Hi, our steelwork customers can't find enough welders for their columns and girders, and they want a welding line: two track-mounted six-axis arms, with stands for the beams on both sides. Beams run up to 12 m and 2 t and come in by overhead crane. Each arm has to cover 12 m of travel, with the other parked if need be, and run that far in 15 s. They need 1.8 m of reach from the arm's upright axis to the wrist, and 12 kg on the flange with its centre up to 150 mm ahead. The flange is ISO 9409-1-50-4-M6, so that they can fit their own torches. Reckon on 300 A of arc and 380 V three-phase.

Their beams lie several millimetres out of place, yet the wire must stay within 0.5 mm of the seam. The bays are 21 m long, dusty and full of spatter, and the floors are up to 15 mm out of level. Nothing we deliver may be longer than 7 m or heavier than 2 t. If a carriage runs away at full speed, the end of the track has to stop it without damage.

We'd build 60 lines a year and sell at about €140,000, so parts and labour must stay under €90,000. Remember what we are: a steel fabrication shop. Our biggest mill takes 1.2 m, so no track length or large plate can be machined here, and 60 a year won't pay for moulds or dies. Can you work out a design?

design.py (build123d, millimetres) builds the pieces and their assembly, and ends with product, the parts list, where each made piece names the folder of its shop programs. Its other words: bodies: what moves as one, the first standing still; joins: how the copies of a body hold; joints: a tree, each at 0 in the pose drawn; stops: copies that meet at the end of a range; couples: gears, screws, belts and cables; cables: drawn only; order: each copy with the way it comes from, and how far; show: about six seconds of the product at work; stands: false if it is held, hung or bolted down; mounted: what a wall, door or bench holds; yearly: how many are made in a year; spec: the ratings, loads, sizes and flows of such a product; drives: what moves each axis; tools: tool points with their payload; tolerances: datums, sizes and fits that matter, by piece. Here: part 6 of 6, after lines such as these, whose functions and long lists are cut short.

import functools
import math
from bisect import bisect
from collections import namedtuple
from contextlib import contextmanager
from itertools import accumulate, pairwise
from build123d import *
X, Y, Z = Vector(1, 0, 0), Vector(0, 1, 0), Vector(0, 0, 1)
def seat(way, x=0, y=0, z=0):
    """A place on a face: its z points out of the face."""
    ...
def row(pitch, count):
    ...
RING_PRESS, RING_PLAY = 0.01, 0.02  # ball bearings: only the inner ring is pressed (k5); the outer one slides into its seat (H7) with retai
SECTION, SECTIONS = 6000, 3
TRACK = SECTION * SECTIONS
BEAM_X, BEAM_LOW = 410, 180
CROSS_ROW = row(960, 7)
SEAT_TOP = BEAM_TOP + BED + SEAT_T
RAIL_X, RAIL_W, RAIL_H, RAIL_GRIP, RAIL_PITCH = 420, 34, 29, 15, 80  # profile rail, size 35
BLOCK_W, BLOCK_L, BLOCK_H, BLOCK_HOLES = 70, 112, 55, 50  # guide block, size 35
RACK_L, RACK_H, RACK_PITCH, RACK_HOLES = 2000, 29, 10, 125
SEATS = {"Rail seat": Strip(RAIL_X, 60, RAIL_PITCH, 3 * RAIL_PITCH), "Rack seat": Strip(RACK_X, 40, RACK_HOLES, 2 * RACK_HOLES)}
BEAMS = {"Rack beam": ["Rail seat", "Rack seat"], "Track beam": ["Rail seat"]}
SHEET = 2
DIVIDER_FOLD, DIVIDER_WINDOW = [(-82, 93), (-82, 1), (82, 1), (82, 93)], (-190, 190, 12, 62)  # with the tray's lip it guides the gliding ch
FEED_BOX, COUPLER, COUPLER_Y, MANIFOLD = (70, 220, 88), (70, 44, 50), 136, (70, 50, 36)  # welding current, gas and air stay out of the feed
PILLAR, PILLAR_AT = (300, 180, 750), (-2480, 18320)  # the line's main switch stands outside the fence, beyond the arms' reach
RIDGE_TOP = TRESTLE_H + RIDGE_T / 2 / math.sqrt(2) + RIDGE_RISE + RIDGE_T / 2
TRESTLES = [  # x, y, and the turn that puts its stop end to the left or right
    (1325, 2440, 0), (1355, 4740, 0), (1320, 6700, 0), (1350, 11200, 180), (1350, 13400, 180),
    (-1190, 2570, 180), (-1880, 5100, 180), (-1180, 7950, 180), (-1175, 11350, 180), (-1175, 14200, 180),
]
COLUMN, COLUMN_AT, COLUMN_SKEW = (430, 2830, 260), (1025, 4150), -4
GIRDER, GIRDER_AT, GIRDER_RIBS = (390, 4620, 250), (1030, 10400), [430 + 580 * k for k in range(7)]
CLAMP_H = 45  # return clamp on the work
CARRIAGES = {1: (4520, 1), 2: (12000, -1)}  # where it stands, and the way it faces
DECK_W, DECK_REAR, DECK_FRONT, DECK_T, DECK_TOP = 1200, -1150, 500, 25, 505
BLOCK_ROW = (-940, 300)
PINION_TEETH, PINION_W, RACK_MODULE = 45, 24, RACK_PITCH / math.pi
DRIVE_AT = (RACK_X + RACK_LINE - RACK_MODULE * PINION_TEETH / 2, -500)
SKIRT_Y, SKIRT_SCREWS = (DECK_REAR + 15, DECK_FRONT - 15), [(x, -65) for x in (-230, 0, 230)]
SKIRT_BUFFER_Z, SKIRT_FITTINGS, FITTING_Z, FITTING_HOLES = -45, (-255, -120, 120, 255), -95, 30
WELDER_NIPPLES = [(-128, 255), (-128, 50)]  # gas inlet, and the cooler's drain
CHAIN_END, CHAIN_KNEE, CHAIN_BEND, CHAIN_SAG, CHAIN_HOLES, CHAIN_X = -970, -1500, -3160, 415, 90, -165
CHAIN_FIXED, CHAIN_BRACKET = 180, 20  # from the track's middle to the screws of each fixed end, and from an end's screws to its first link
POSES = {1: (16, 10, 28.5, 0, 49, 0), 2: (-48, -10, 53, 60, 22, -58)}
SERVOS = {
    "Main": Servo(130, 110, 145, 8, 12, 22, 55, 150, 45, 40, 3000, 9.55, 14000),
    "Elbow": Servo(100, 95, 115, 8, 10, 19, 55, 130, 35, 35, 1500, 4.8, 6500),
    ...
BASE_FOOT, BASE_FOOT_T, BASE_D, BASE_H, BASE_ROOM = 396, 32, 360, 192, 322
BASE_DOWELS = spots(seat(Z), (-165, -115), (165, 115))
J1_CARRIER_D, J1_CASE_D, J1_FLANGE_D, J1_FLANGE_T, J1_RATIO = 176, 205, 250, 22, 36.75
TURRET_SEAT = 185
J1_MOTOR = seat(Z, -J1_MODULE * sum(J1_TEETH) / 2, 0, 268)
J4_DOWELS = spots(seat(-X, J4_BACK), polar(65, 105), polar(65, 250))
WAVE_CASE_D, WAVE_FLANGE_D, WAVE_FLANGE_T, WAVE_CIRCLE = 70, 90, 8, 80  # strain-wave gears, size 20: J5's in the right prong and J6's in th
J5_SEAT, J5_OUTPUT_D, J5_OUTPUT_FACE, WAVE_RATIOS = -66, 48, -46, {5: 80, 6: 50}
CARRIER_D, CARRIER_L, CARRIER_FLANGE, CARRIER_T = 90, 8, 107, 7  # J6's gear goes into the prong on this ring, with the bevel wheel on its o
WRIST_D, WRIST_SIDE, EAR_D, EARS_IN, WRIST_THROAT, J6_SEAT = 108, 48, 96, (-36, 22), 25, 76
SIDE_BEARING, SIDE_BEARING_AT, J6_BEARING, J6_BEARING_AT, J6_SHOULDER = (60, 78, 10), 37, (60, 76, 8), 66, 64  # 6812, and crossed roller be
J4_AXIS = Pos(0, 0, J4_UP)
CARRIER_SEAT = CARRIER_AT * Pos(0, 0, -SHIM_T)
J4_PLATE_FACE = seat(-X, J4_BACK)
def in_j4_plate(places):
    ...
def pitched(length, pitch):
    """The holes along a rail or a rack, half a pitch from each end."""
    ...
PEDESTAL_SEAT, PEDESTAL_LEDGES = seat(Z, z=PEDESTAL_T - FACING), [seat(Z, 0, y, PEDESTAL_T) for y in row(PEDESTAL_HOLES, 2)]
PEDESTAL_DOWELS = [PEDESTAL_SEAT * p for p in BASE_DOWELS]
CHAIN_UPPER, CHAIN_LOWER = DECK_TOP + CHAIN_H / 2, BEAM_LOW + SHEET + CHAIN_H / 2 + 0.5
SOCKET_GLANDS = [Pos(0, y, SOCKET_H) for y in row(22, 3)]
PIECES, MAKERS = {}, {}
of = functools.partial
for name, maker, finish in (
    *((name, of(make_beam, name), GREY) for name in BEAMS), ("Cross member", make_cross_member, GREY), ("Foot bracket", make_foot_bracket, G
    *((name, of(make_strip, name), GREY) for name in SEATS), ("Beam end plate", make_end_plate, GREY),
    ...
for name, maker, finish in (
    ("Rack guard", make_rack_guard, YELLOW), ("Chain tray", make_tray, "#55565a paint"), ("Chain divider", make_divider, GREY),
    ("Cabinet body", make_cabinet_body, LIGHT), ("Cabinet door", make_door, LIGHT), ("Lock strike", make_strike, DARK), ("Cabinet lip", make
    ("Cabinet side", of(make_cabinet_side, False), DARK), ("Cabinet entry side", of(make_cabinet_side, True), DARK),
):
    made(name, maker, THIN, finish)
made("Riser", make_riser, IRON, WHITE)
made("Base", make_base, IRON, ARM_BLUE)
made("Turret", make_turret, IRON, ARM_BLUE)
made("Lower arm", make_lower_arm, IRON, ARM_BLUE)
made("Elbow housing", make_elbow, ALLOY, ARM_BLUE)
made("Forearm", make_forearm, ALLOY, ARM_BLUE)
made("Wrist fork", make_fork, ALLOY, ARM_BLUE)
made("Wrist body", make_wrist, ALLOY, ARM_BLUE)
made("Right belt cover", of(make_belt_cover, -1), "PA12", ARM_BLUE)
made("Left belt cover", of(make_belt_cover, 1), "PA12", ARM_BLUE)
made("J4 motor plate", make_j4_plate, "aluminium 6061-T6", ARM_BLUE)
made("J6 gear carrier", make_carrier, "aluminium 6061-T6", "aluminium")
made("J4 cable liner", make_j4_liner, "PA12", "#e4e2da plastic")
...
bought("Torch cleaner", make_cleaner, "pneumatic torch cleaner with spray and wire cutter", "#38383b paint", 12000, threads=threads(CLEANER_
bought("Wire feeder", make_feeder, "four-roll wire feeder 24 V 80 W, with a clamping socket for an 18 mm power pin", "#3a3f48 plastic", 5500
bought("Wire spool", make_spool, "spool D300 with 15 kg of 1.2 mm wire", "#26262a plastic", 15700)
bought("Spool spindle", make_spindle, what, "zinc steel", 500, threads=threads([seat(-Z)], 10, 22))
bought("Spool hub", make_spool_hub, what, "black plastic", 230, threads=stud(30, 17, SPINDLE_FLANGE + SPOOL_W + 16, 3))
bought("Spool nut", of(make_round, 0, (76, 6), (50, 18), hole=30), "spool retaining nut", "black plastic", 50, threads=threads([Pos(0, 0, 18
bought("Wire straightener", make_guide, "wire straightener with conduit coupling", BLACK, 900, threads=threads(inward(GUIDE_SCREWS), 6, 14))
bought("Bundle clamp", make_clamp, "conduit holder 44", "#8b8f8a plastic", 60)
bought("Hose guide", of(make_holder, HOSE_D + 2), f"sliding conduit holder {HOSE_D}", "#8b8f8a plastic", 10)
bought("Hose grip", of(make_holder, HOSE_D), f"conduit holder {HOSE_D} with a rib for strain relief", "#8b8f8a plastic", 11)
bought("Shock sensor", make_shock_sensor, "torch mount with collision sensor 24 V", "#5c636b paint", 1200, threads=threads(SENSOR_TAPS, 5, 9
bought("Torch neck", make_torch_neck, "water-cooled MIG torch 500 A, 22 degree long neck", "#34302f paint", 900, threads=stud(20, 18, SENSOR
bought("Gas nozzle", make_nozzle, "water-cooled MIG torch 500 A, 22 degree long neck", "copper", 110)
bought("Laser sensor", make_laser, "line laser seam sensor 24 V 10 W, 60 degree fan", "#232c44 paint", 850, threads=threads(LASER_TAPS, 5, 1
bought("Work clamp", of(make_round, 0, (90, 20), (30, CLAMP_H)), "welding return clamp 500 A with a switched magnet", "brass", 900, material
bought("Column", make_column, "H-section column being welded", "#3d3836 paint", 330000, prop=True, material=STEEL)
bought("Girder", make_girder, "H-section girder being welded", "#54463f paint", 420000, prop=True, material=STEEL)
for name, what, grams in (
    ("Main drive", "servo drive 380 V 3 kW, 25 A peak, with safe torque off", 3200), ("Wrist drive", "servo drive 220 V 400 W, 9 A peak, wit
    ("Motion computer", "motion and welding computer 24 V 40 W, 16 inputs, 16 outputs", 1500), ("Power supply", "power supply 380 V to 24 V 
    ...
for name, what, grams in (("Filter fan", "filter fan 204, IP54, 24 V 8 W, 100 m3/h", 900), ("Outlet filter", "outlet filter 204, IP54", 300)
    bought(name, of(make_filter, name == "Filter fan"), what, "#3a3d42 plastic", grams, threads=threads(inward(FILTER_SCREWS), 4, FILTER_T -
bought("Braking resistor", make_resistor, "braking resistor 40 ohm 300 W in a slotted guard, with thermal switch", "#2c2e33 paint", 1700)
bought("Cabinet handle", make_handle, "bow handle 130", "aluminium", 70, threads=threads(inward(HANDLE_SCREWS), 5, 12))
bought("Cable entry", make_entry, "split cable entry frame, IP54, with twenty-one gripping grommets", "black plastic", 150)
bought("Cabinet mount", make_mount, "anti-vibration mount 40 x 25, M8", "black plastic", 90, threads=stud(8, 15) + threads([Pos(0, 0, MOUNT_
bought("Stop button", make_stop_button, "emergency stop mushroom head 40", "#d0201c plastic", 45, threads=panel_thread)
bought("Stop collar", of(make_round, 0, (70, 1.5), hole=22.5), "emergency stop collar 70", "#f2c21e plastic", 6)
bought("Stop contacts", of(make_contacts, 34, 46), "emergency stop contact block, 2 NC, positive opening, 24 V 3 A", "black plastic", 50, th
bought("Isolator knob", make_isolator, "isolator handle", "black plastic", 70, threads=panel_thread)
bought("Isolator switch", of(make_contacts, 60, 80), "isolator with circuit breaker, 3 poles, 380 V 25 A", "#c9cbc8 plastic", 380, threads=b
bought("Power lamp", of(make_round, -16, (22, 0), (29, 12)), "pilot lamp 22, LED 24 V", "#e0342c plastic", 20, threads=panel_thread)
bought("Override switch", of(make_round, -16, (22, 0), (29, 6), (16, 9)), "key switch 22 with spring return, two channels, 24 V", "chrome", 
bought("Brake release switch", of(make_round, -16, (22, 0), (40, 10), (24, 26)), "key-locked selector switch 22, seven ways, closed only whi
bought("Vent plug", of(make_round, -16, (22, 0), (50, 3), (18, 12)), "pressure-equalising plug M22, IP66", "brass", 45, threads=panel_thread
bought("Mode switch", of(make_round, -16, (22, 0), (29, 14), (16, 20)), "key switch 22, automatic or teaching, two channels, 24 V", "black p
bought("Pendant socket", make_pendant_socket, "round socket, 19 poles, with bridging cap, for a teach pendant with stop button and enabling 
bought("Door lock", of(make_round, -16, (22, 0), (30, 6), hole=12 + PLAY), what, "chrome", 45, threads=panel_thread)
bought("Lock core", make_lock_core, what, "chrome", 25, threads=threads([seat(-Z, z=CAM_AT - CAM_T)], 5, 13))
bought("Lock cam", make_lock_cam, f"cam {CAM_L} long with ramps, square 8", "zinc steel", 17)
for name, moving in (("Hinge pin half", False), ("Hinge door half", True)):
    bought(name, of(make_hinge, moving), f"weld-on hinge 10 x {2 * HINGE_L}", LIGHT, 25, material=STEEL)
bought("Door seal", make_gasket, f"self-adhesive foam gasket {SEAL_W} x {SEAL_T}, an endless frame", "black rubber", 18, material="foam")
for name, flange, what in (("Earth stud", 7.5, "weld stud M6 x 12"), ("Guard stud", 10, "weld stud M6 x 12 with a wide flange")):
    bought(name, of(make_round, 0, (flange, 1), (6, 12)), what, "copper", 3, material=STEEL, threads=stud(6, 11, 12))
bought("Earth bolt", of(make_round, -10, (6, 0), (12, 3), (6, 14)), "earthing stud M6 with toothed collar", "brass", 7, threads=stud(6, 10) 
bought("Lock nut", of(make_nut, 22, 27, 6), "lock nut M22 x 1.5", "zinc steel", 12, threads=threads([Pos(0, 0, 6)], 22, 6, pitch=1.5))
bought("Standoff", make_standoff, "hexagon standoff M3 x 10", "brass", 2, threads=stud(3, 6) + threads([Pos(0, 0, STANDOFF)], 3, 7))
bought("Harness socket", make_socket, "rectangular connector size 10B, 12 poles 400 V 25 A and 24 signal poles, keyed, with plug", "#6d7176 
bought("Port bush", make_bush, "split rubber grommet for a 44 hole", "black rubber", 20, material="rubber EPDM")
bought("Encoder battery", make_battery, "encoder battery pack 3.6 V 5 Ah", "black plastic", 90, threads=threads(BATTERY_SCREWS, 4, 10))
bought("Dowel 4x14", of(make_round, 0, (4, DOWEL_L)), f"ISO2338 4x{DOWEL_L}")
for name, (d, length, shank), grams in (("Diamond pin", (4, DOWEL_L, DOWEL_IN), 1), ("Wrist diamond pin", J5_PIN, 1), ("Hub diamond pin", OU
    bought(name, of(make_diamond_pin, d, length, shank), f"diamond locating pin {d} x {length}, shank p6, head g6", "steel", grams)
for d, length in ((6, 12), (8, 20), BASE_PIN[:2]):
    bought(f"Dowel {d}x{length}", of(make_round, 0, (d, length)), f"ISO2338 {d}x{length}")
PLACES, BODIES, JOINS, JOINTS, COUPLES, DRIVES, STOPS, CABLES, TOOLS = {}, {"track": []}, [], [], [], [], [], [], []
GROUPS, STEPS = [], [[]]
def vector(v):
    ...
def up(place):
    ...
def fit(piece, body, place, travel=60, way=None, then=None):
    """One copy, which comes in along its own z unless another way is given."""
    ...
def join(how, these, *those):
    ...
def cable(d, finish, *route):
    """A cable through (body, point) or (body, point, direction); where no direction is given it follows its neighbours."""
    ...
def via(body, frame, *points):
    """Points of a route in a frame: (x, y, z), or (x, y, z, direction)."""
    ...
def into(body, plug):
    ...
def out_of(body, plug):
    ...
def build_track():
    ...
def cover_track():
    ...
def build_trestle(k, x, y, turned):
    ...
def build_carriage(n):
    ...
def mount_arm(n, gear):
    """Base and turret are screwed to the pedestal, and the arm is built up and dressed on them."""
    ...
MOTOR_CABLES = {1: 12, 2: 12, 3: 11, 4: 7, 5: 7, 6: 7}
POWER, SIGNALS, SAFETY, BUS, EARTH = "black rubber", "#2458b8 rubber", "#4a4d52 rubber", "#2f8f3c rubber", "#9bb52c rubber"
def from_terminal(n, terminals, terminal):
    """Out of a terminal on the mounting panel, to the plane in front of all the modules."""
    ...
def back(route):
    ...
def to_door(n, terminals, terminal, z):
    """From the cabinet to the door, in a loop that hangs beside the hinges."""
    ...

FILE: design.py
def wire_carriage(n, arm, gear):
    at, facing = CARRIAGES[n]
    body, terminals, ways = f"carriage {n}", gear.terminals, iter(gear.entry)
    leaving, (welder_rear, welder_front) = of(from_terminal, n, terminals), gear.welder_ends
    deck = lambda *points: [(body, Vector(x, at + facing * y, DECK_TOP + z)) for x, y, z in points]
    track, off_middle, hoses = of(via, "track", Location()), lambda y: TRACK / 2 - facing * y, {}
    gland = lambda dx: off_middle(55 + 0.75 * dx)
    reaching = lambda terminal, by=50: via(body, terminal, (0, 0, by)) + into(body, terminal)
    lead_out = lambda: via(body, next(ways), (0, 0, -170), (0, 0, -25, Z), (0, 0, 25, Z))  # each cable has a grommet of its own

    def from_chain(d, finish, dx, *route, start=None):
        """From the feed box, or another start, into the chain's fixed end, and on from its moving end; the run inside the chain is left off"""
        cable(d, finish, *(start or track((-FEED_BOX[0] / 2, gland(dx), CHAIN_LOWER, -X))), *track((CHAIN_X + dx, off_middle(CHAIN_FIXED + CHAIN_BRACKET), CHAIN_LOWER, Y * -facing)))
        cable(d, finish, (body, Vector(CHAIN_X + dx, at + facing * (CHAIN_END - CHAIN_BRACKET), CHAIN_UPPER), Y * facing), *route)

    def along_tray(x, start, end, z=BEAM_LOW + SHEET + 7):
        """Along the tray's free lane, and in through the divider's window."""
        along = math.copysign(1, end - start)
        return track((x, start, z, Y * along), (x, end - 110 * along, z, Y * along), (DIVIDER_FOLD[-1][0] - 4, end, CHAIN_LOWER + 8, -X), (FEED_BOX[0] / 2, end, CHAIN_LOWER + 8, -X))

    def from_outside(y, end):
        """Under the beam and over the tray's lip."""
        along = math.copysign(1, end - y)
        return track((400, y, 110), (282, y, 150), (280, y, 250), (240, y, 296), (185, y + 40 * along, 235)) + along_tray(165, y + 160 * along, end, CHAIN_LOWER)

    for k, (dx, hose, hose_dx) in enumerate(((40, 10, -22), (-58, 8, -8)), 2 * (2 - n)):
        lane, outlet = 175 + 16 * k, (PILLAR_AT[0] + PILLAR[0] / 2, PILLAR_AT[1] + row(36, 4)[k])
        floor = track((*outlet, 60, X), (outlet[0] + 250, outlet[1], 7, X), (lane - 200, outlet[1], 7, X), (lane, TRACK + 120, 110))
        cable(13, POWER, *floor, *along_tray(lane, TRACK - 10, gland(dx)))
        port = via("track", MANIFOLD_AT, (-row(17, 4)[k], -MANIFOLD[1] / 2, 18, -Y))
        hoses[hose_dx] = port + along_tray(150 - 12 * k, TRACK - 600, off_middle(COUPLER_Y + 32))

    (computer_io, computer_bus), (safety_in, safety_out) = terminals["Motion computer"][0], terminals["Safety controller"][0]
    panel_stud, deck_stud, rising = EARTHS["panel", n], EARTHS["deck", n], lambda dx: deck((CHAIN_X + dx, -925, 75), (CHAIN_X + dx - 10, -990, 135))
    from_chain(13, POWER, 40, *rising(40), *back(lead_out()), *to_door(n, terminals, terminals["isolator"], 240))
    from_chain(5, EARTH, 54, *rising(54), *back(lead_out()), *back(leaving(panel_stud)))
    from_chain(8, SAFETY, 20, *rising(20), *back(lead_out()), *back(leaving(safety_in)))
    from_chain(8, BUS, 6, *rising(6), *back(lead_out()), *back(leaving(computer_bus)))
    from_chain(13, POWER, -58, *deck((-228, -890, 130), (-240, -1000, 400), (-270, -1190, 430)), *into(body, welder_rear * Pos(70 * facing, 330, 72)))
    from_chain(10, "#8b8f8a rubber", -22, *deck((-195, -890, 100), (-225, -1010, 150), (-330, -1220, 50)), *reaching(welder_rear * Pos(*WELDER_NIPPLES[0], 72), 60), start=hoses[-22])  # gas
    cable(10, "#c9a227 rubber", *leaving(computer_bus), *lead_out(), *deck((-130, -1150, 120), (-170, -1200, 200), (-330, -1230, 400)), *into(body, welder_rear * Pos(55, 615, 72)))
    cable(5, SAFETY, *leaving(safety_out), *lead_out(), *deck((-120, -1160, 130), (-160, -1215, 210), (-320, -1245, 440)), *into(body, welder_rear * Pos(70, 680, 72)))

    # The welding current returns from the work by a cable of its own, through its coupler and the chain
    from_chain(16, POWER, -40, *deck((-215, -880, 50), (-225, -620, 150), (-250, -440, 260)), *reaching(welder_front * Pos(70 * facing, 330, 72), 70), start=track((-COUPLER[0] / 2, off_middle(COUPLER_Y), CHAIN_LOWER, -X)))
    clamp = WORK_CLAMPS[n] * Pos(0, 0, CLAMP_H)
    y = clamp.position.Y
    cable(16, POWER, *out_of("track", clamp), *via("track", clamp, (0, 0, 60)), *track((740, y, 300), (660, y, 60)), *from_outside(y, off_middle(COUPLER_Y)))
    if n == 1:
        y = TRACK / 2 + 400
        cable(6, EARTH, *out_of("track", EARTHS["track"]), *via("track", EARTHS["track"], (0, 0, 45)), *from_outside(y, TRACK / 2))

    drives = [low for _, low in terminals["Main drive"] + terminals["Wrist drive"]]
    cable(12, POWER, *leaving(drives[0]), *lead_out(), *deck((-110, -900, 200), (-60, -640, 260)), *reaching(gear.track_plug, 70))
    for k, (d, low, inlet) in enumerate(zip(MOTOR_CABLES.values(), drives[1:], (socket_at * p for socket_at in arm.sockets for p in SOCKET_GLANDS))):
        way = deck((-130 - 13 * k, -900, 150), (-180 - 13 * k, -600, 30), (-215 - 13 * k, -390, 20), (-420 - 13 * k, -200 - 13 * k, 40))
        cable(d, POWER, *leaving(low), *lead_out(), *way, *reaching(inlet, 100))

    for (d, finish, start), end in zip(((6, "#b02820 rubber", terminals["Main drive"][0][0] * Pos(0, 7)), (4, SAFETY, safety_in)), terminals["Braking resistor"]):  # DC link, thermal switch
        cable(d, finish, *leaving(start), *lead_out(), *deck((-95, -930, 150), (-85, -730, 200)), *reaching(end))

    cable(5, EARTH, *leaving(panel_stud), *lead_out(), *deck((-100, -900, 100), (-100, -600, 30)), *reaching(deck_stud, 30))
    cable(5, EARTH, *back(reaching(deck_stud, 30)), *deck((-280, -290, 20), (-400, -110, 130)), *reaching(EARTHS["arm", n], 130))

    along, (pump, switch) = deck((-120, -940, 110), (-190, -800, 40), (-280, -420, 20), (-290, -100, 20), (-290, 330, 20)), gear.fittings
    cable(6, POWER, *leaving(computer_io), *lead_out(), *deck((-70, -1230, 90), (-60, -1270, -60)), *into(body, pump * seat(Z, 0, -50, 85)))
    cable(6, SAFETY, *leaving(safety_in), *lead_out(), *along, *deck((-270, 560, 0)), *into(body, switch * seat(Z, 0, 40, 40)))
    cable(6, POWER, *leaving(computer_io), *lead_out(), *along, *deck((-230, 560, 60)), *reaching(gear.cleaner * seat(-Z, -10, 125, 20), 150))
    from_chain(8, SIGNALS, -8, *along[1:], *deck((-230, 575, 70)), *reaching(gear.cleaner * seat(-Z, 10, 125, 20), 150), start=hoses[-8])  # air

    oil = [(body, (pump * Pos(0, -14, 20)).position, -Z), *deck((SKIRT_FITTINGS[1], SKIRT_Y[0] - 5, -185), (SKIRT_FITTINGS[1], SKIRT_Y[0] + 40, -150))]
    height = SEAT_TOP + BLOCK_H - 10 - DECK_TOP
    for side, y in ((side, y - BLOCK_L / 2) for side in (-1, 1) for y in BLOCK_ROW):
        cable(4, "clear", *oil, *deck((side * 130, y - 60, height + 10), (side * 360, y - 45, height + 8), (side * (RAIL_X - 22), y - 25, height), (side * (RAIL_X - 22), y, height)))
    cable(4, "clear", *oil, *deck((100, DRIVE_AT[1] - 60, -100), (DRIVE_AT[0] - RACK_MODULE * PINION_TEETH / 2, DRIVE_AT[1], SEAT_TOP + RACK_H - DECK_TOP)))

    # The laser's network cable, whose plug takes up its 24 V too, and the shock sensor's lead go to the bundle
    return [leaving(start) + lead_out() + deck((-140, -920, 190), (-230, -560, 70), (-420, -370, 60)) for start in (computer_bus, safety_in)]


BOARD_PLUGS, BRAKE_ROW, BRAKE_Y = {"supply": (-66, -42), "release": (40, -42), "rescue": (40, -26)}, row(20, 7), 42
FEED_AT, MANIFOLD_AT = Pos(0, TRACK / 2, BEAM_LOW + 2 * SHEET), Pos(0, TRACK - SECTION / 2 + CROSS_ROW[-1], BEAM_LOW + SHEET)
END_BUFFERS, RACK_AT, HOUSINGS, EARTHS, FEET = {}, {}, {}, {}, []
build_track()
GEAR = {n: build_carriage(n) for n in CARRIAGES}
cover_track()
RIDGES = [build_trestle(k, *at) for k, at in enumerate(TRESTLES, 1)]
WORK_CLAMPS = {}
for n, (work, place, width, along) in enumerate((("Column", Pos(*COLUMN_AT, RIDGE_TOP) * Rot(0, 0, COLUMN_SKEW), COLUMN[0], 2250), ("Girder", Pos(*GIRDER_AT, RIDGE_TOP), GIRDER[0], 1000)), 1):
    beam, WORK_CLAMPS[n] = fit(work, "track", place, 100), place * seat(-X, -width / 2, along, 120)
    join("rests", beam, *RIDGES[2 * n - 1:2 * n + 1])
    join("magnet", fit("Work clamp", "track", WORK_CLAMPS[n], 30), beam)
for n in CARRIAGES:
    mount_arm(n, GEAR[n])


def copies(piece):
    shape = MAKERS[piece]()
    return [place * shape for place in PLACES[piece]]


if __name__ == "__main__":
    assembly = Compound(children=[
        *copies("Cross member"),  # Cross member
        *copies("Foot bracket"),  # Foot bracket
        *copies("Rack beam"),  # Rack beam
        *copies("Lifting lug"),  # Lifting lug
        *copies("Beam end plate"),  # Beam end plate
        *copies("End stop"),  # End stop
        *copies("Stop gusset"),  # Stop gusset
        *copies("Track beam"),  # Track beam
        *copies("Limit dog"),  # Limit dog
        *copies("Foot nut"),  # Foot nut
        *copies("Levelling foot"),  # Levelling foot
        *copies("Earth stud"),  # Earth stud
        *copies("Nut M6"),  # Nut M6
        *copies("Joint plate"),  # Joint plate
        *copies("Screw M8x20 with thread lock"),  # Screw M8x20 with thread lock
        *copies("Dowel 8x20"),  # Dowel 8x20
        *copies("Rail seat bed"),  # Rail seat bed
        *copies("Rail seat"),  # Rail seat
        *copies("Countersunk screw M6x25 with thread lock"),  # Countersunk screw M6x25 with thread lock
        *copies("Rack seat bed"),  # Rack seat bed
        *copies("Rack seat"),  # Rack seat
        *copies("Profile rail"),  # Profile rail
        *copies("Guide block"),  # Guide block
        *copies("Screw M8x25 with thread lock"),  # Screw M8x25 with thread lock
        *copies("Middle rail"),  # Middle rail
        *copies("End rack"),  # End rack
        *copies("Rack"),  # Rack
        *copies("Rack guard"),  # Rack guard
        *copies("Screw M8x40 with thread lock"),  # Screw M8x40 with thread lock
        *copies("Chain tray"),  # Chain tray
        *copies("Button screw M5x10 with thread lock"),  # Button screw M5x10 with thread lock
        *copies("Chain divider"),  # Chain divider
        *copies("Feed box"),  # Feed box
        *copies("Screw M5x12 with thread lock"),  # Screw M5x12 with thread lock
        *copies("Gas manifold"),  # Gas manifold
        *copies("Return coupler"),  # Return coupler
        *copies("Screw M5x16 with thread lock"),  # Screw M5x16 with thread lock
        *copies("Nut M5"),  # Nut M5
        *copies("Pillar foot"),  # Pillar foot
        *copies("Mains pillar"),  # Mains pillar
        *copies("Track buffer"),  # Track buffer
        *copies("Riser"),  # Riser
        *copies("Riser chock"),  # Riser chock
        *copies("Deck"),  # Deck
        *copies("Earth bolt"),  # Earth bolt
        *copies("Skirt"),  # Skirt
        *copies("Skirt pad"),  # Skirt pad
        *copies("Nut M12"),  # Nut M12
        *copies("Carriage bumper"),  # Carriage bumper
        *copies("Drive seat chock"),  # Drive seat chock
        *copies("Drive seat"),  # Drive seat
        *copies("Screw M12x50 with thread lock"),  # Screw M12x50 with thread lock
        *copies("Track gearbox"),  # Track gearbox
        *copies("Track gearbox output"),  # Track gearbox output
        *copies("Track gearbox input"),  # Track gearbox input
        *copies("Screw M10x35 with thread lock"),  # Screw M10x35 with thread lock
        *copies("Track pinion"),  # Track pinion
        *copies("Pinion washer"),  # Pinion washer
        *copies("Screw M12x30 with thread lock"),  # Screw M12x30 with thread lock
        *copies("Lubricator"),  # Lubricator
        *copies("Screw M5x8 with thread lock"),  # Screw M5x8 with thread lock
        *copies("Limit switch"),  # Limit switch

        *copies("Main motor stator"),  # Main motor stator
        *copies("Main motor brake"),  # Main motor brake
        *copies("Main motor encoder"),  # Main motor encoder
        *copies("Main motor rotor"),  # Main motor rotor
        *copies("Drag chain 1 lower run"),  # Drag chain 1 lower run
        *copies("Drag chain 1 loop"),  # Drag chain 1 loop
        *copies("Screw M6x16 with thread lock"),  # Screw M6x16 with thread lock
        *copies("Bundle clamp"),  # Bundle clamp
        *copies("Pedestal bed"),  # Pedestal bed
        *copies("Pedestal"),  # Pedestal
        *copies("Screw M12x45 with thread lock"),  # Screw M12x45 with thread lock
        *copies("Water cooler"),  # Water cooler
        *copies("Welding source"),  # Welding source
        *copies("Welder end panel"),  # Welder end panel
        *copies("Cabinet mount"),  # Cabinet mount
        *copies("Cabinet body"),  # Cabinet body
        *copies("Mounting panel"),  # Mounting panel
        *copies("Cabinet entry side"),  # Cabinet entry side
        *copies("Cabinet side"),  # Cabinet side
        *copies("Cabinet lip"),  # Cabinet lip
        *copies("Lock strike"),  # Lock strike
        *copies("Cabinet handle"),  # Cabinet handle
        *copies("Cable entry"),  # Cable entry
        *copies("Screw M5x25 with thread lock"),  # Screw M5x25 with thread lock
        *copies("Outlet filter"),  # Outlet filter
        *copies("Screw M4x8 with thread lock"),  # Screw M4x8 with thread lock
        *copies("Pendant socket"),  # Pendant socket
        *copies("Lock nut"),  # Lock nut
        *copies("Mode switch"),  # Mode switch
        *copies("Brake release switch"),  # Brake release switch
        *copies("Vent plug"),  # Vent plug
        *copies("Guard stud"),  # Guard stud
        *copies("Braking resistor"),  # Braking resistor
        *copies("Screw M8x12 with thread lock"),  # Screw M8x12 with thread lock
        *copies("Main drive"),  # Main drive
        *copies("Wrist drive"),  # Wrist drive
        *copies("Motion computer"),  # Motion computer
        *copies("Power supply"),  # Power supply
        *copies("Mains filter"),  # Mains filter
        *copies("Contactor"),  # Contactor
        *copies("Safety controller"),  # Safety controller
        *copies("Branch breakers"),  # Branch breakers
        *copies("Fuse block"),  # Fuse block
        *copies("Track encoder battery"),  # Track encoder battery
        *copies("Standoff"),  # Standoff
        *copies("Brake board"),  # Brake board
        *copies("Screw M3x6 with thread lock"),  # Screw M3x6 with thread lock
        *copies("Filter fan"),  # Filter fan
        *copies("Cabinet door"),  # Cabinet door
        *copies("Hinge pin half"),  # Hinge pin half
        *copies("Hinge door half"),  # Hinge door half
        *copies("Door stiffener"),  # Door stiffener
        *copies("Door seal"),  # Door seal
        *copies("Stop collar"),  # Stop collar
        *copies("Stop button"),  # Stop button
        *copies("Stop contacts"),  # Stop contacts
        *copies("Isolator knob"),  # Isolator knob
        *copies("Isolator switch"),  # Isolator switch
        *copies("Power lamp"),  # Power lamp
        *copies("Override switch"),  # Override switch
        *copies("Door lock"),  # Door lock
        *copies("Lock core"),  # Lock core
        *copies("Lock cam"),  # Lock cam
        *copies("Cleaner plate"),  # Cleaner plate
        *copies("Cleaner post"),  # Cleaner post
        *copies("Screw M10x25 with thread lock"),  # Screw M10x25 with thread lock
        *copies("Torch cleaner"),  # Torch cleaner
        *copies("Drag chain 2 lower run"),  # Drag chain 2 lower run
        *copies("Drag chain 2 loop"),  # Drag chain 2 loop
        *copies("Rail cover"),  # Rail cover
        *copies("Button screw M6x12 with thread lock"),  # Button screw M6x12 with thread lock
        *copies("Trestle foot"),  # Trestle foot
        *copies("Trestle web"),  # Trestle web
        *copies("Trestle rib"),  # Trestle rib
        *copies("Trestle top"),  # Trestle top
        *copies("Trestle bar"),  # Trestle bar
        *copies("Trestle ridge"),  # Trestle ridge
        *copies("Trestle stop end"),  # Trestle stop end
        *copies("Trestle end"),  # Trestle end
        *copies("Column"),  # Column
        *copies("Work clamp"),  # Work clamp
        *copies("Girder"),  # Girder
        *copies("Turret"),  # Turret
        *copies("Stop pad"),  # Stop pad
        *copies("J1 lip seal"),  # J1 lip seal
        *copies("J1 reducer case"),  # J1 reducer case
        *copies("J1 reducer carrier"),  # J1 reducer carrier
        *copies("J1 centre gear"),  # J1 centre gear
        *copies("J1 O-ring"),  # J1 O-ring
        *copies("Screw M10x40 with thread lock"),  # Screw M10x40 with thread lock
        *copies("Base"),  # Base
        *copies("Base O-ring"),  # Base O-ring
        *copies("Cable tube"),  # Cable tube
        *copies("Tube O-ring"),  # Tube O-ring
        *copies("Grease plug"),  # Grease plug
        *copies("J1 stop"),  # J1 stop
        *copies("Plug plate"),  # Plug plate
        *copies("Harness socket"),  # Harness socket
        *copies("Encoder battery"),  # Encoder battery
        *copies("Screw M4x12 with thread lock"),  # Screw M4x12 with thread lock
        *copies("Screw M16x50 with thread lock"),  # Screw M16x50 with thread lock
        *copies("Dowel 10x24"),  # Dowel 10x24
        *copies("Base diamond pin"),  # Base diamond pin
        *copies("J1 pinion"),  # J1 pinion
        *copies("Set screw M6x8 with thread lock"),  # Set screw M6x8 with thread lock
        *copies("J2 reducer case"),  # J2 reducer case
        *copies("J2 reducer output"),  # J2 reducer output
        *copies("J2 reducer input"),  # J2 reducer input
        *copies("J2 O-ring"),  # J2 O-ring
        *copies("Hub diamond pin"),  # Hub diamond pin
        *copies("Input lip seal"),  # Input lip seal
        *copies("Lower arm"),  # Lower arm
        *copies("Port bush"),  # Port bush
        *copies("Screw M12x40 with thread lock"),  # Screw M12x40 with thread lock
        *copies("J2 hub cover"),  # J2 hub cover
        *copies("Elbow housing"),  # Elbow housing
        *copies("J3 reducer case"),  # J3 reducer case
        *copies("J3 reducer output"),  # J3 reducer output
        *copies("J3 reducer input"),  # J3 reducer input
        *copies("J3 O-ring"),  # J3 O-ring
        *copies("Screw M6x30 with thread lock"),  # Screw M6x30 with thread lock
        *copies("Elbow motor stator"),  # Elbow motor stator
        *copies("Elbow motor brake"),  # Elbow motor brake
        *copies("Elbow motor encoder"),  # Elbow motor encoder
        *copies("Elbow motor rotor"),  # Elbow motor rotor
        *copies("Forearm"),  # Forearm
        *copies("Wrist fork"),  # Wrist fork
        *copies("Screw M6x25 with thread lock"),  # Screw M6x25 with thread lock
        *copies("J4 circular spline"),  # J4 circular spline
        *copies("J4 gear output"),  # J4 gear output
        *copies("J4 wave generator"),  # J4 wave generator
        *copies("J4 gear shaft"),  # J4 gear shaft
        *copies("Bearing 6808 outer ring"),  # Bearing 6808 outer ring
        *copies("Bearing 6808 inner ring"),  # Bearing 6808 inner ring
        *copies("Set screw M5x5 with thread lock"),  # Set screw M5x5 with thread lock
        *copies("J4 cable liner"),  # J4 cable liner
        *copies("Screw M5x20 with thread lock"),  # Screw M5x20 with thread lock
        *copies("Sealing cap"),  # Sealing cap
        *copies("Dowel 4x14"),  # Dowel 4x14
        *copies("Diamond pin"),  # Diamond pin
        *copies("J4 motor plate"),  # J4 motor plate
        *copies("Roll motor stator"),  # Roll motor stator
        *copies("Roll motor brake"),  # Roll motor brake
        *copies("Roll motor encoder"),  # Roll motor encoder
        *copies("Roll motor rotor"),  # Roll motor rotor
        *copies("J4 pinion"),  # J4 pinion
        *copies("Set screw M4x8 with thread lock"),  # Set screw M4x8 with thread lock
        *copies("J3 hub cover"),  # J3 hub cover
        *copies("Wrist body"),  # Wrist body
        *copies("J5 circular spline"),  # J5 circular spline
        *copies("J5 gear output"),  # J5 gear output
        *copies("J5 wave generator"),  # J5 wave generator
        *copies("Wrist diamond pin"),  # Wrist diamond pin
        *copies("Screw M4x16 with thread lock"),  # Screw M4x16 with thread lock
        *copies("J6 cable liner"),  # J6 cable liner
        *copies("J6 gear carrier"),  # J6 gear carrier
        *copies("J6 circular spline"),  # J6 circular spline
        *copies("J6 gear output"),  # J6 gear output
        *copies("J6 wave generator"),  # J6 wave generator
        *copies("J6 bevel wheel"),  # J6 bevel wheel
        *copies("Bearing 6812 outer ring"),  # Bearing 6812 outer ring
        *copies("Bearing 6812 inner ring"),  # Bearing 6812 inner ring
        *copies("Carrier shim"),  # Carrier shim
        *copies("J6 crown gear"),  # J6 crown gear
        *copies("Liner O-ring"),  # Liner O-ring
        *copies("Crown gear shim"),  # Crown gear shim
        *copies("Bearing RA6008 outer ring"),  # Bearing RA6008 outer ring
        *copies("Bearing RA6008 inner ring"),  # Bearing RA6008 inner ring
        *copies("Tool flange"),  # Tool flange
        *copies("Screw M4x25 with thread lock"),  # Screw M4x25 with thread lock
        *copies("J6 bearing retainer"),  # J6 bearing retainer
        *copies("Plain pulley bore 11"),  # Plain pulley bore 11
        *copies("J5 motor plate"),  # J5 motor plate
        *copies("Bend motor stator"),  # Bend motor stator
        *copies("Bend motor brake"),  # Bend motor brake
        *copies("Bend motor encoder"),  # Bend motor encoder
        *copies("Bend motor rotor"),  # Bend motor rotor
        *copies("Pulley bore 11"),  # Pulley bore 11
        *copies("Toothed belt"),  # Toothed belt
        *copies("Right belt cover"),  # Right belt cover
        *copies("Hose guide"),  # Hose guide
        *copies("J6 motor plate"),  # J6 motor plate
        *copies("Twist motor stator"),  # Twist motor stator
        *copies("Twist motor brake"),  # Twist motor brake
        *copies("Twist motor encoder"),  # Twist motor encoder
        *copies("Twist motor rotor"),  # Twist motor rotor
        *copies("Screw M4x10 with thread lock"),  # Screw M4x10 with thread lock
        *copies("Pulley bore 8"),  # Pulley bore 8
        *copies("Left belt cover"),  # Left belt cover
        *copies("Dowel 6x12"),  # Dowel 6x12
        *copies("Shock sensor"),  # Shock sensor
        *copies("Screw M6x20 with thread lock"),  # Screw M6x20 with thread lock
        *copies("Torch neck"),  # Torch neck
        *copies("Gas nozzle"),  # Gas nozzle
        *copies("Laser bracket"),  # Laser bracket
        *copies("Laser sensor"),  # Laser sensor
        *copies("Hose grip"),  # Hose grip
        *copies("Feeder bracket"),  # Feeder bracket
        *copies("Feeder gusset"),  # Feeder gusset
        *copies("Wire feeder"),  # Wire feeder
        *copies("Spool bracket"),  # Spool bracket
        *copies("Spool spindle"),  # Spool spindle
        *copies("Spool hub"),  # Spool hub
        *copies("Wire straightener"),  # Wire straightener
        *copies("Wire spool"),  # Wire spool
        *copies("Spool nut"),  # Spool nut
    ])

# Each line: seconds, whether the arc burns, and for each arm (track, J1 to J6). Each arm lays the fillet along one flange, turns its torch and lays the other; the laser sensor leads.
CYCLE = [
    (0.5, False, (-60, 15, -1, 35.5, 0, 55.5, 19), (0, -30, 5.5, 29, 0, 55.5, -30)),
    (0.5, False, (-60, 15.6, 5.2, 43.4, 3.6, 49, 17), (0, -30.6, 12.9, 35, -5.4, 49, -27)),
    (1.6, True, (-550, 16.2, 2.8, 45.9, 3.7, 48.8, 17.5), (-440, -30.6, 12.9, 35, -5.4, 49, -27)),
    (0.5, False, (-550, 15.5, -5, 36.5, 0, 58.5, 19.5), (-440, -30, 4, 28, 0, 58, -30)),
    (0.8, False, (-150, -5.5, -15, 45.5, 0, 60, 178), (-440, -32, -1.5, 33.5, 0, 58, 148)),
    (0.5, False, (-150, -5.5, 0.6, 48.2, 0.4, 33.2, 178), (-440, -31.5, 11, 37.2, 7.2, 35.2, 143)),
    (1.6, True, (340, -5.4, 3.1, 45.6, 0.4, 33.3, 178), (0, -31.5, 11, 37.2, 7.2, 35.2, 143)),
]


def move(seams, seconds, welding, *stations):
    values = {f"spool {n}": 360 * seams for n in CARRIAGES}
    for n, (travel, *angles) in zip(CARRIAGES, stations):
        values[f"track {n}"] = travel
        values.update({f"J{joint} of arm {n}": round(a - drawn, 1) for joint, (a, drawn) in enumerate(zip(angles, POSES[n]), 1)})
    return {"move": values, "seconds": seconds, "steady": welding}


def dowelled(holes, face, position=0.025):
    """The joint face, of which a place is given, is datum A, the first dowel hole B."""
    inside = [vector(p.position - up(face) * 3) for p in holes]
    return {"general": "ISO 2768-mK", "datums": [vector(face.position), inside[0]], "features": [{"at": at, "size": "H7", "position": position} for at in inside]}


def bored(face, datum, *bores):
    """The face that the piece seats on is datum A, the bore that centres it B; the other bores are (place, diameter, position zone)."""
    skin = lambda place, d: vector((place * Pos(d / 2, 0, -1.5)).position)
    return {"general": "ISO 2768-mK", "datums": [vector(face.position), skin(*datum)], "features": [{"at": skin(place, d), "position": zone} for place, d, zone in bores]}


product = {
    "name": "Twin-arm track-mounted welding robot line",
    "yearly": 60,
    "pieces": PIECES,
    "bodies": BODIES,
    "joins": JOINS,
    "joints": JOINTS,
    "stops": STOPS,
    "couples": COUPLES,
    "drives": DRIVES,
    "tools": TOOLS,
    # Electrics
    # 380 V three-phase, neutral and earth come to the mains pillar. Its lockable main switch makes the whole line dead; behind it each welding source and each cabinet
    #   has a 25 A breaker and a cable of its own, along the tray, through the feed box's terminals and the drag chain.
    # In each cabinet: the isolator with its breaker, the mains filter and two contactors in series; then 20 A to the four main drives, and 10 A at 220 V to the three wrist drives.
    #   The main drives share a DC link and the braking resistor on the cabinet's back; each wrist drive has a link and a resistor of its own.
    # Earth: from the pillar by the feed box to the stud on the mounting panel, and from there to the studs on door, deck and arm; the track has its own.
    # 24 V 20 A, from the power supply (6 A behind the filter) through the fuse block: motion computer, the drives' logic, safety controller, brakes, brake release switch,
    #   laser sensor, fan and lamp. When the mains fail it holds for 1 s, and the drives hold the arm on their DC link until the brakes have closed.
    # 3.6 V for the encoders' turn counters: from the battery in the arm's base to both sockets, and so to all six encoders; the track's battery is on the panel.
    # Fieldbus: from the motion computer through all seven drives, with set points, enables and faults.
    # Motors: track, J1, J2 (3 kW, 21 A peak) and J3 (1.5 kW, 12 A peak) on the four main drives; J4 to J6 (8 A peak at most) on the three wrist drives.
    #   One hybrid cable a motor carries its power, brake and encoder; those of the arm pass the two sockets in its base.
    # Brakes: 24 V, 1 A at most, 4.2 A in all, each on its own output of the brake board, released by a contact of its drive and shut fast by a 68 V clamp.
    #   With the drives off, the brake release switch frees one chosen brake for as long as it is pushed.
    # Safety controller, two channels each: the door's stop button, the limit switch, the shock sensor, the resistor's thermal switch, the override switch, the pendant
    #   with the mode switch, and through the chain the fence, the site's stop buttons and the other carriage. A stop ends the arc at once. After 0.5 s, when the drives
    #   have braked, it cuts the brakes' supply; 0.2 s later the drives' torque (safe torque off) and both contactors, whose mirror contacts it reads back.
    #   Only the reset button outside the fence starts it again. In teaching mode the override switch mutes limit switch and shock sensor for 30 s, so that the
    #   carriage or the torch can be backed off from the pendant at low speed.
    #   Fence, its buttons and the pendant belong to the site and plug into the feed box and the cabinet; they are left off
    # Oil pump and torch cleaner: 24 V outputs of the motion computer, by cables along the deck.
    # Welding source: fieldbus from the motion computer. Its 350 A go by bundle, feeder and torch to the work, and back by clamp, return cable and return coupler.
    # Laser sensor: network from the motion computer and 24 V from the fuse block, in one cable. Shock sensor: two break contacts, to the safety controller.
    #   Both leads join the bundle at its clamp on the deck. The feeder's lead, the gas and the cooling water lie in it too; it is drawn as one hose
    "cables": CABLES,
    "order": GROUPS + STEPS[0],
    "show": [move(seams, *step) for seams, step in zip(accumulate(step[1] for step in CYCLE), CYCLE)],
    # The feet of track and trestles are anchored to the floor; the anchors belong to the site and are left off
    "stands": False,
    "mounted": FEET,
    "tolerances": {
        # The motor's pilot sets the centre distance of the J1 gears: with the spigots' play it stays within 0.13, and the backlash lasts to 0.23.
        "Turret": bored(seat(-Z, 114, 0, TURRET_SEAT), (seat(-Z, z=TURRET_SEAT), J1_CASE_D), (J1_MOTOR, SERVOS["Main"].pilot, 0.06)),
        # The two bearings of J5 float 0.07 in their fits; the bores of fork and wrist body take 0.035 of that.
        "Wrist fork": bored(CARRIER_SEAT * Pos(0, 50), (CARRIER_SEAT, CARRIER_D), (seat(-Y, y=J5_SEAT), WAVE_CASE_D, 0.03)),
        "Wrist body": bored(seat(Y, -44, WRIST_SIDE), (seat(Y, y=WRIST_SIDE), SIDE_BEARING[1] + RING_PLAY),
                            (seat(-Y, y=-WRIST_SIDE), J5_OUTPUT_D, 0.04), (seat(X, J6_SEAT), J6_BEARING[1] + RING_PLAY, 0.05)),
        # The two dowels between elbow housing and motor plate set the centre distance of the J4 gears.
        "Elbow housing": dowelled([J4_AXIS * p for p in J4_DOWELS], J4_AXIS * J4_PLATE_FACE * Pos(-65, 0)),
        "J4 motor plate": dowelled(in_j4_plate(J4_DOWELS), seat(-Z, -65)),
        # Each pair of pin holes is reamed in one set-up, so that any arm goes on any pedestal; the diamond pin takes up the error in their distance.
        "Base": dowelled(BASE_DOWELS, seat(-Z, BASE_D / 2), 0.05),
        "Pedestal": dowelled(PEDESTAL_DOWELS, PEDESTAL_SEAT, 0.05),
        # The holes of a flat are drilled from one jig of its whole length, so that all screws of a rail 4 m long go in.
        "Rail seat": {"general": "ISO 2768-mK", "datums": [[RAIL_W / 2, 0, 0], [SEATS["Rail seat"].width / 2, 0, -3]],
                      "features": [{"at": vector(p.position - Z * 3), "d": 8, "position": 0.85} for p in pitched(SECTION, RAIL_PITCH)]},
        # These dowel holes are reamed through both pieces once they are set and screwed together.
        "together": [["Joint plate", beam] for beam in BEAMS],
    },
    # The mass is an estimate: two arms of 313 kg, their carriages, 18 m of track and ten trestles.
    "spec": {"grams": 6000000, "volts": 380, "mates": [["Tool flange-1", "PCD 50"]]},
}
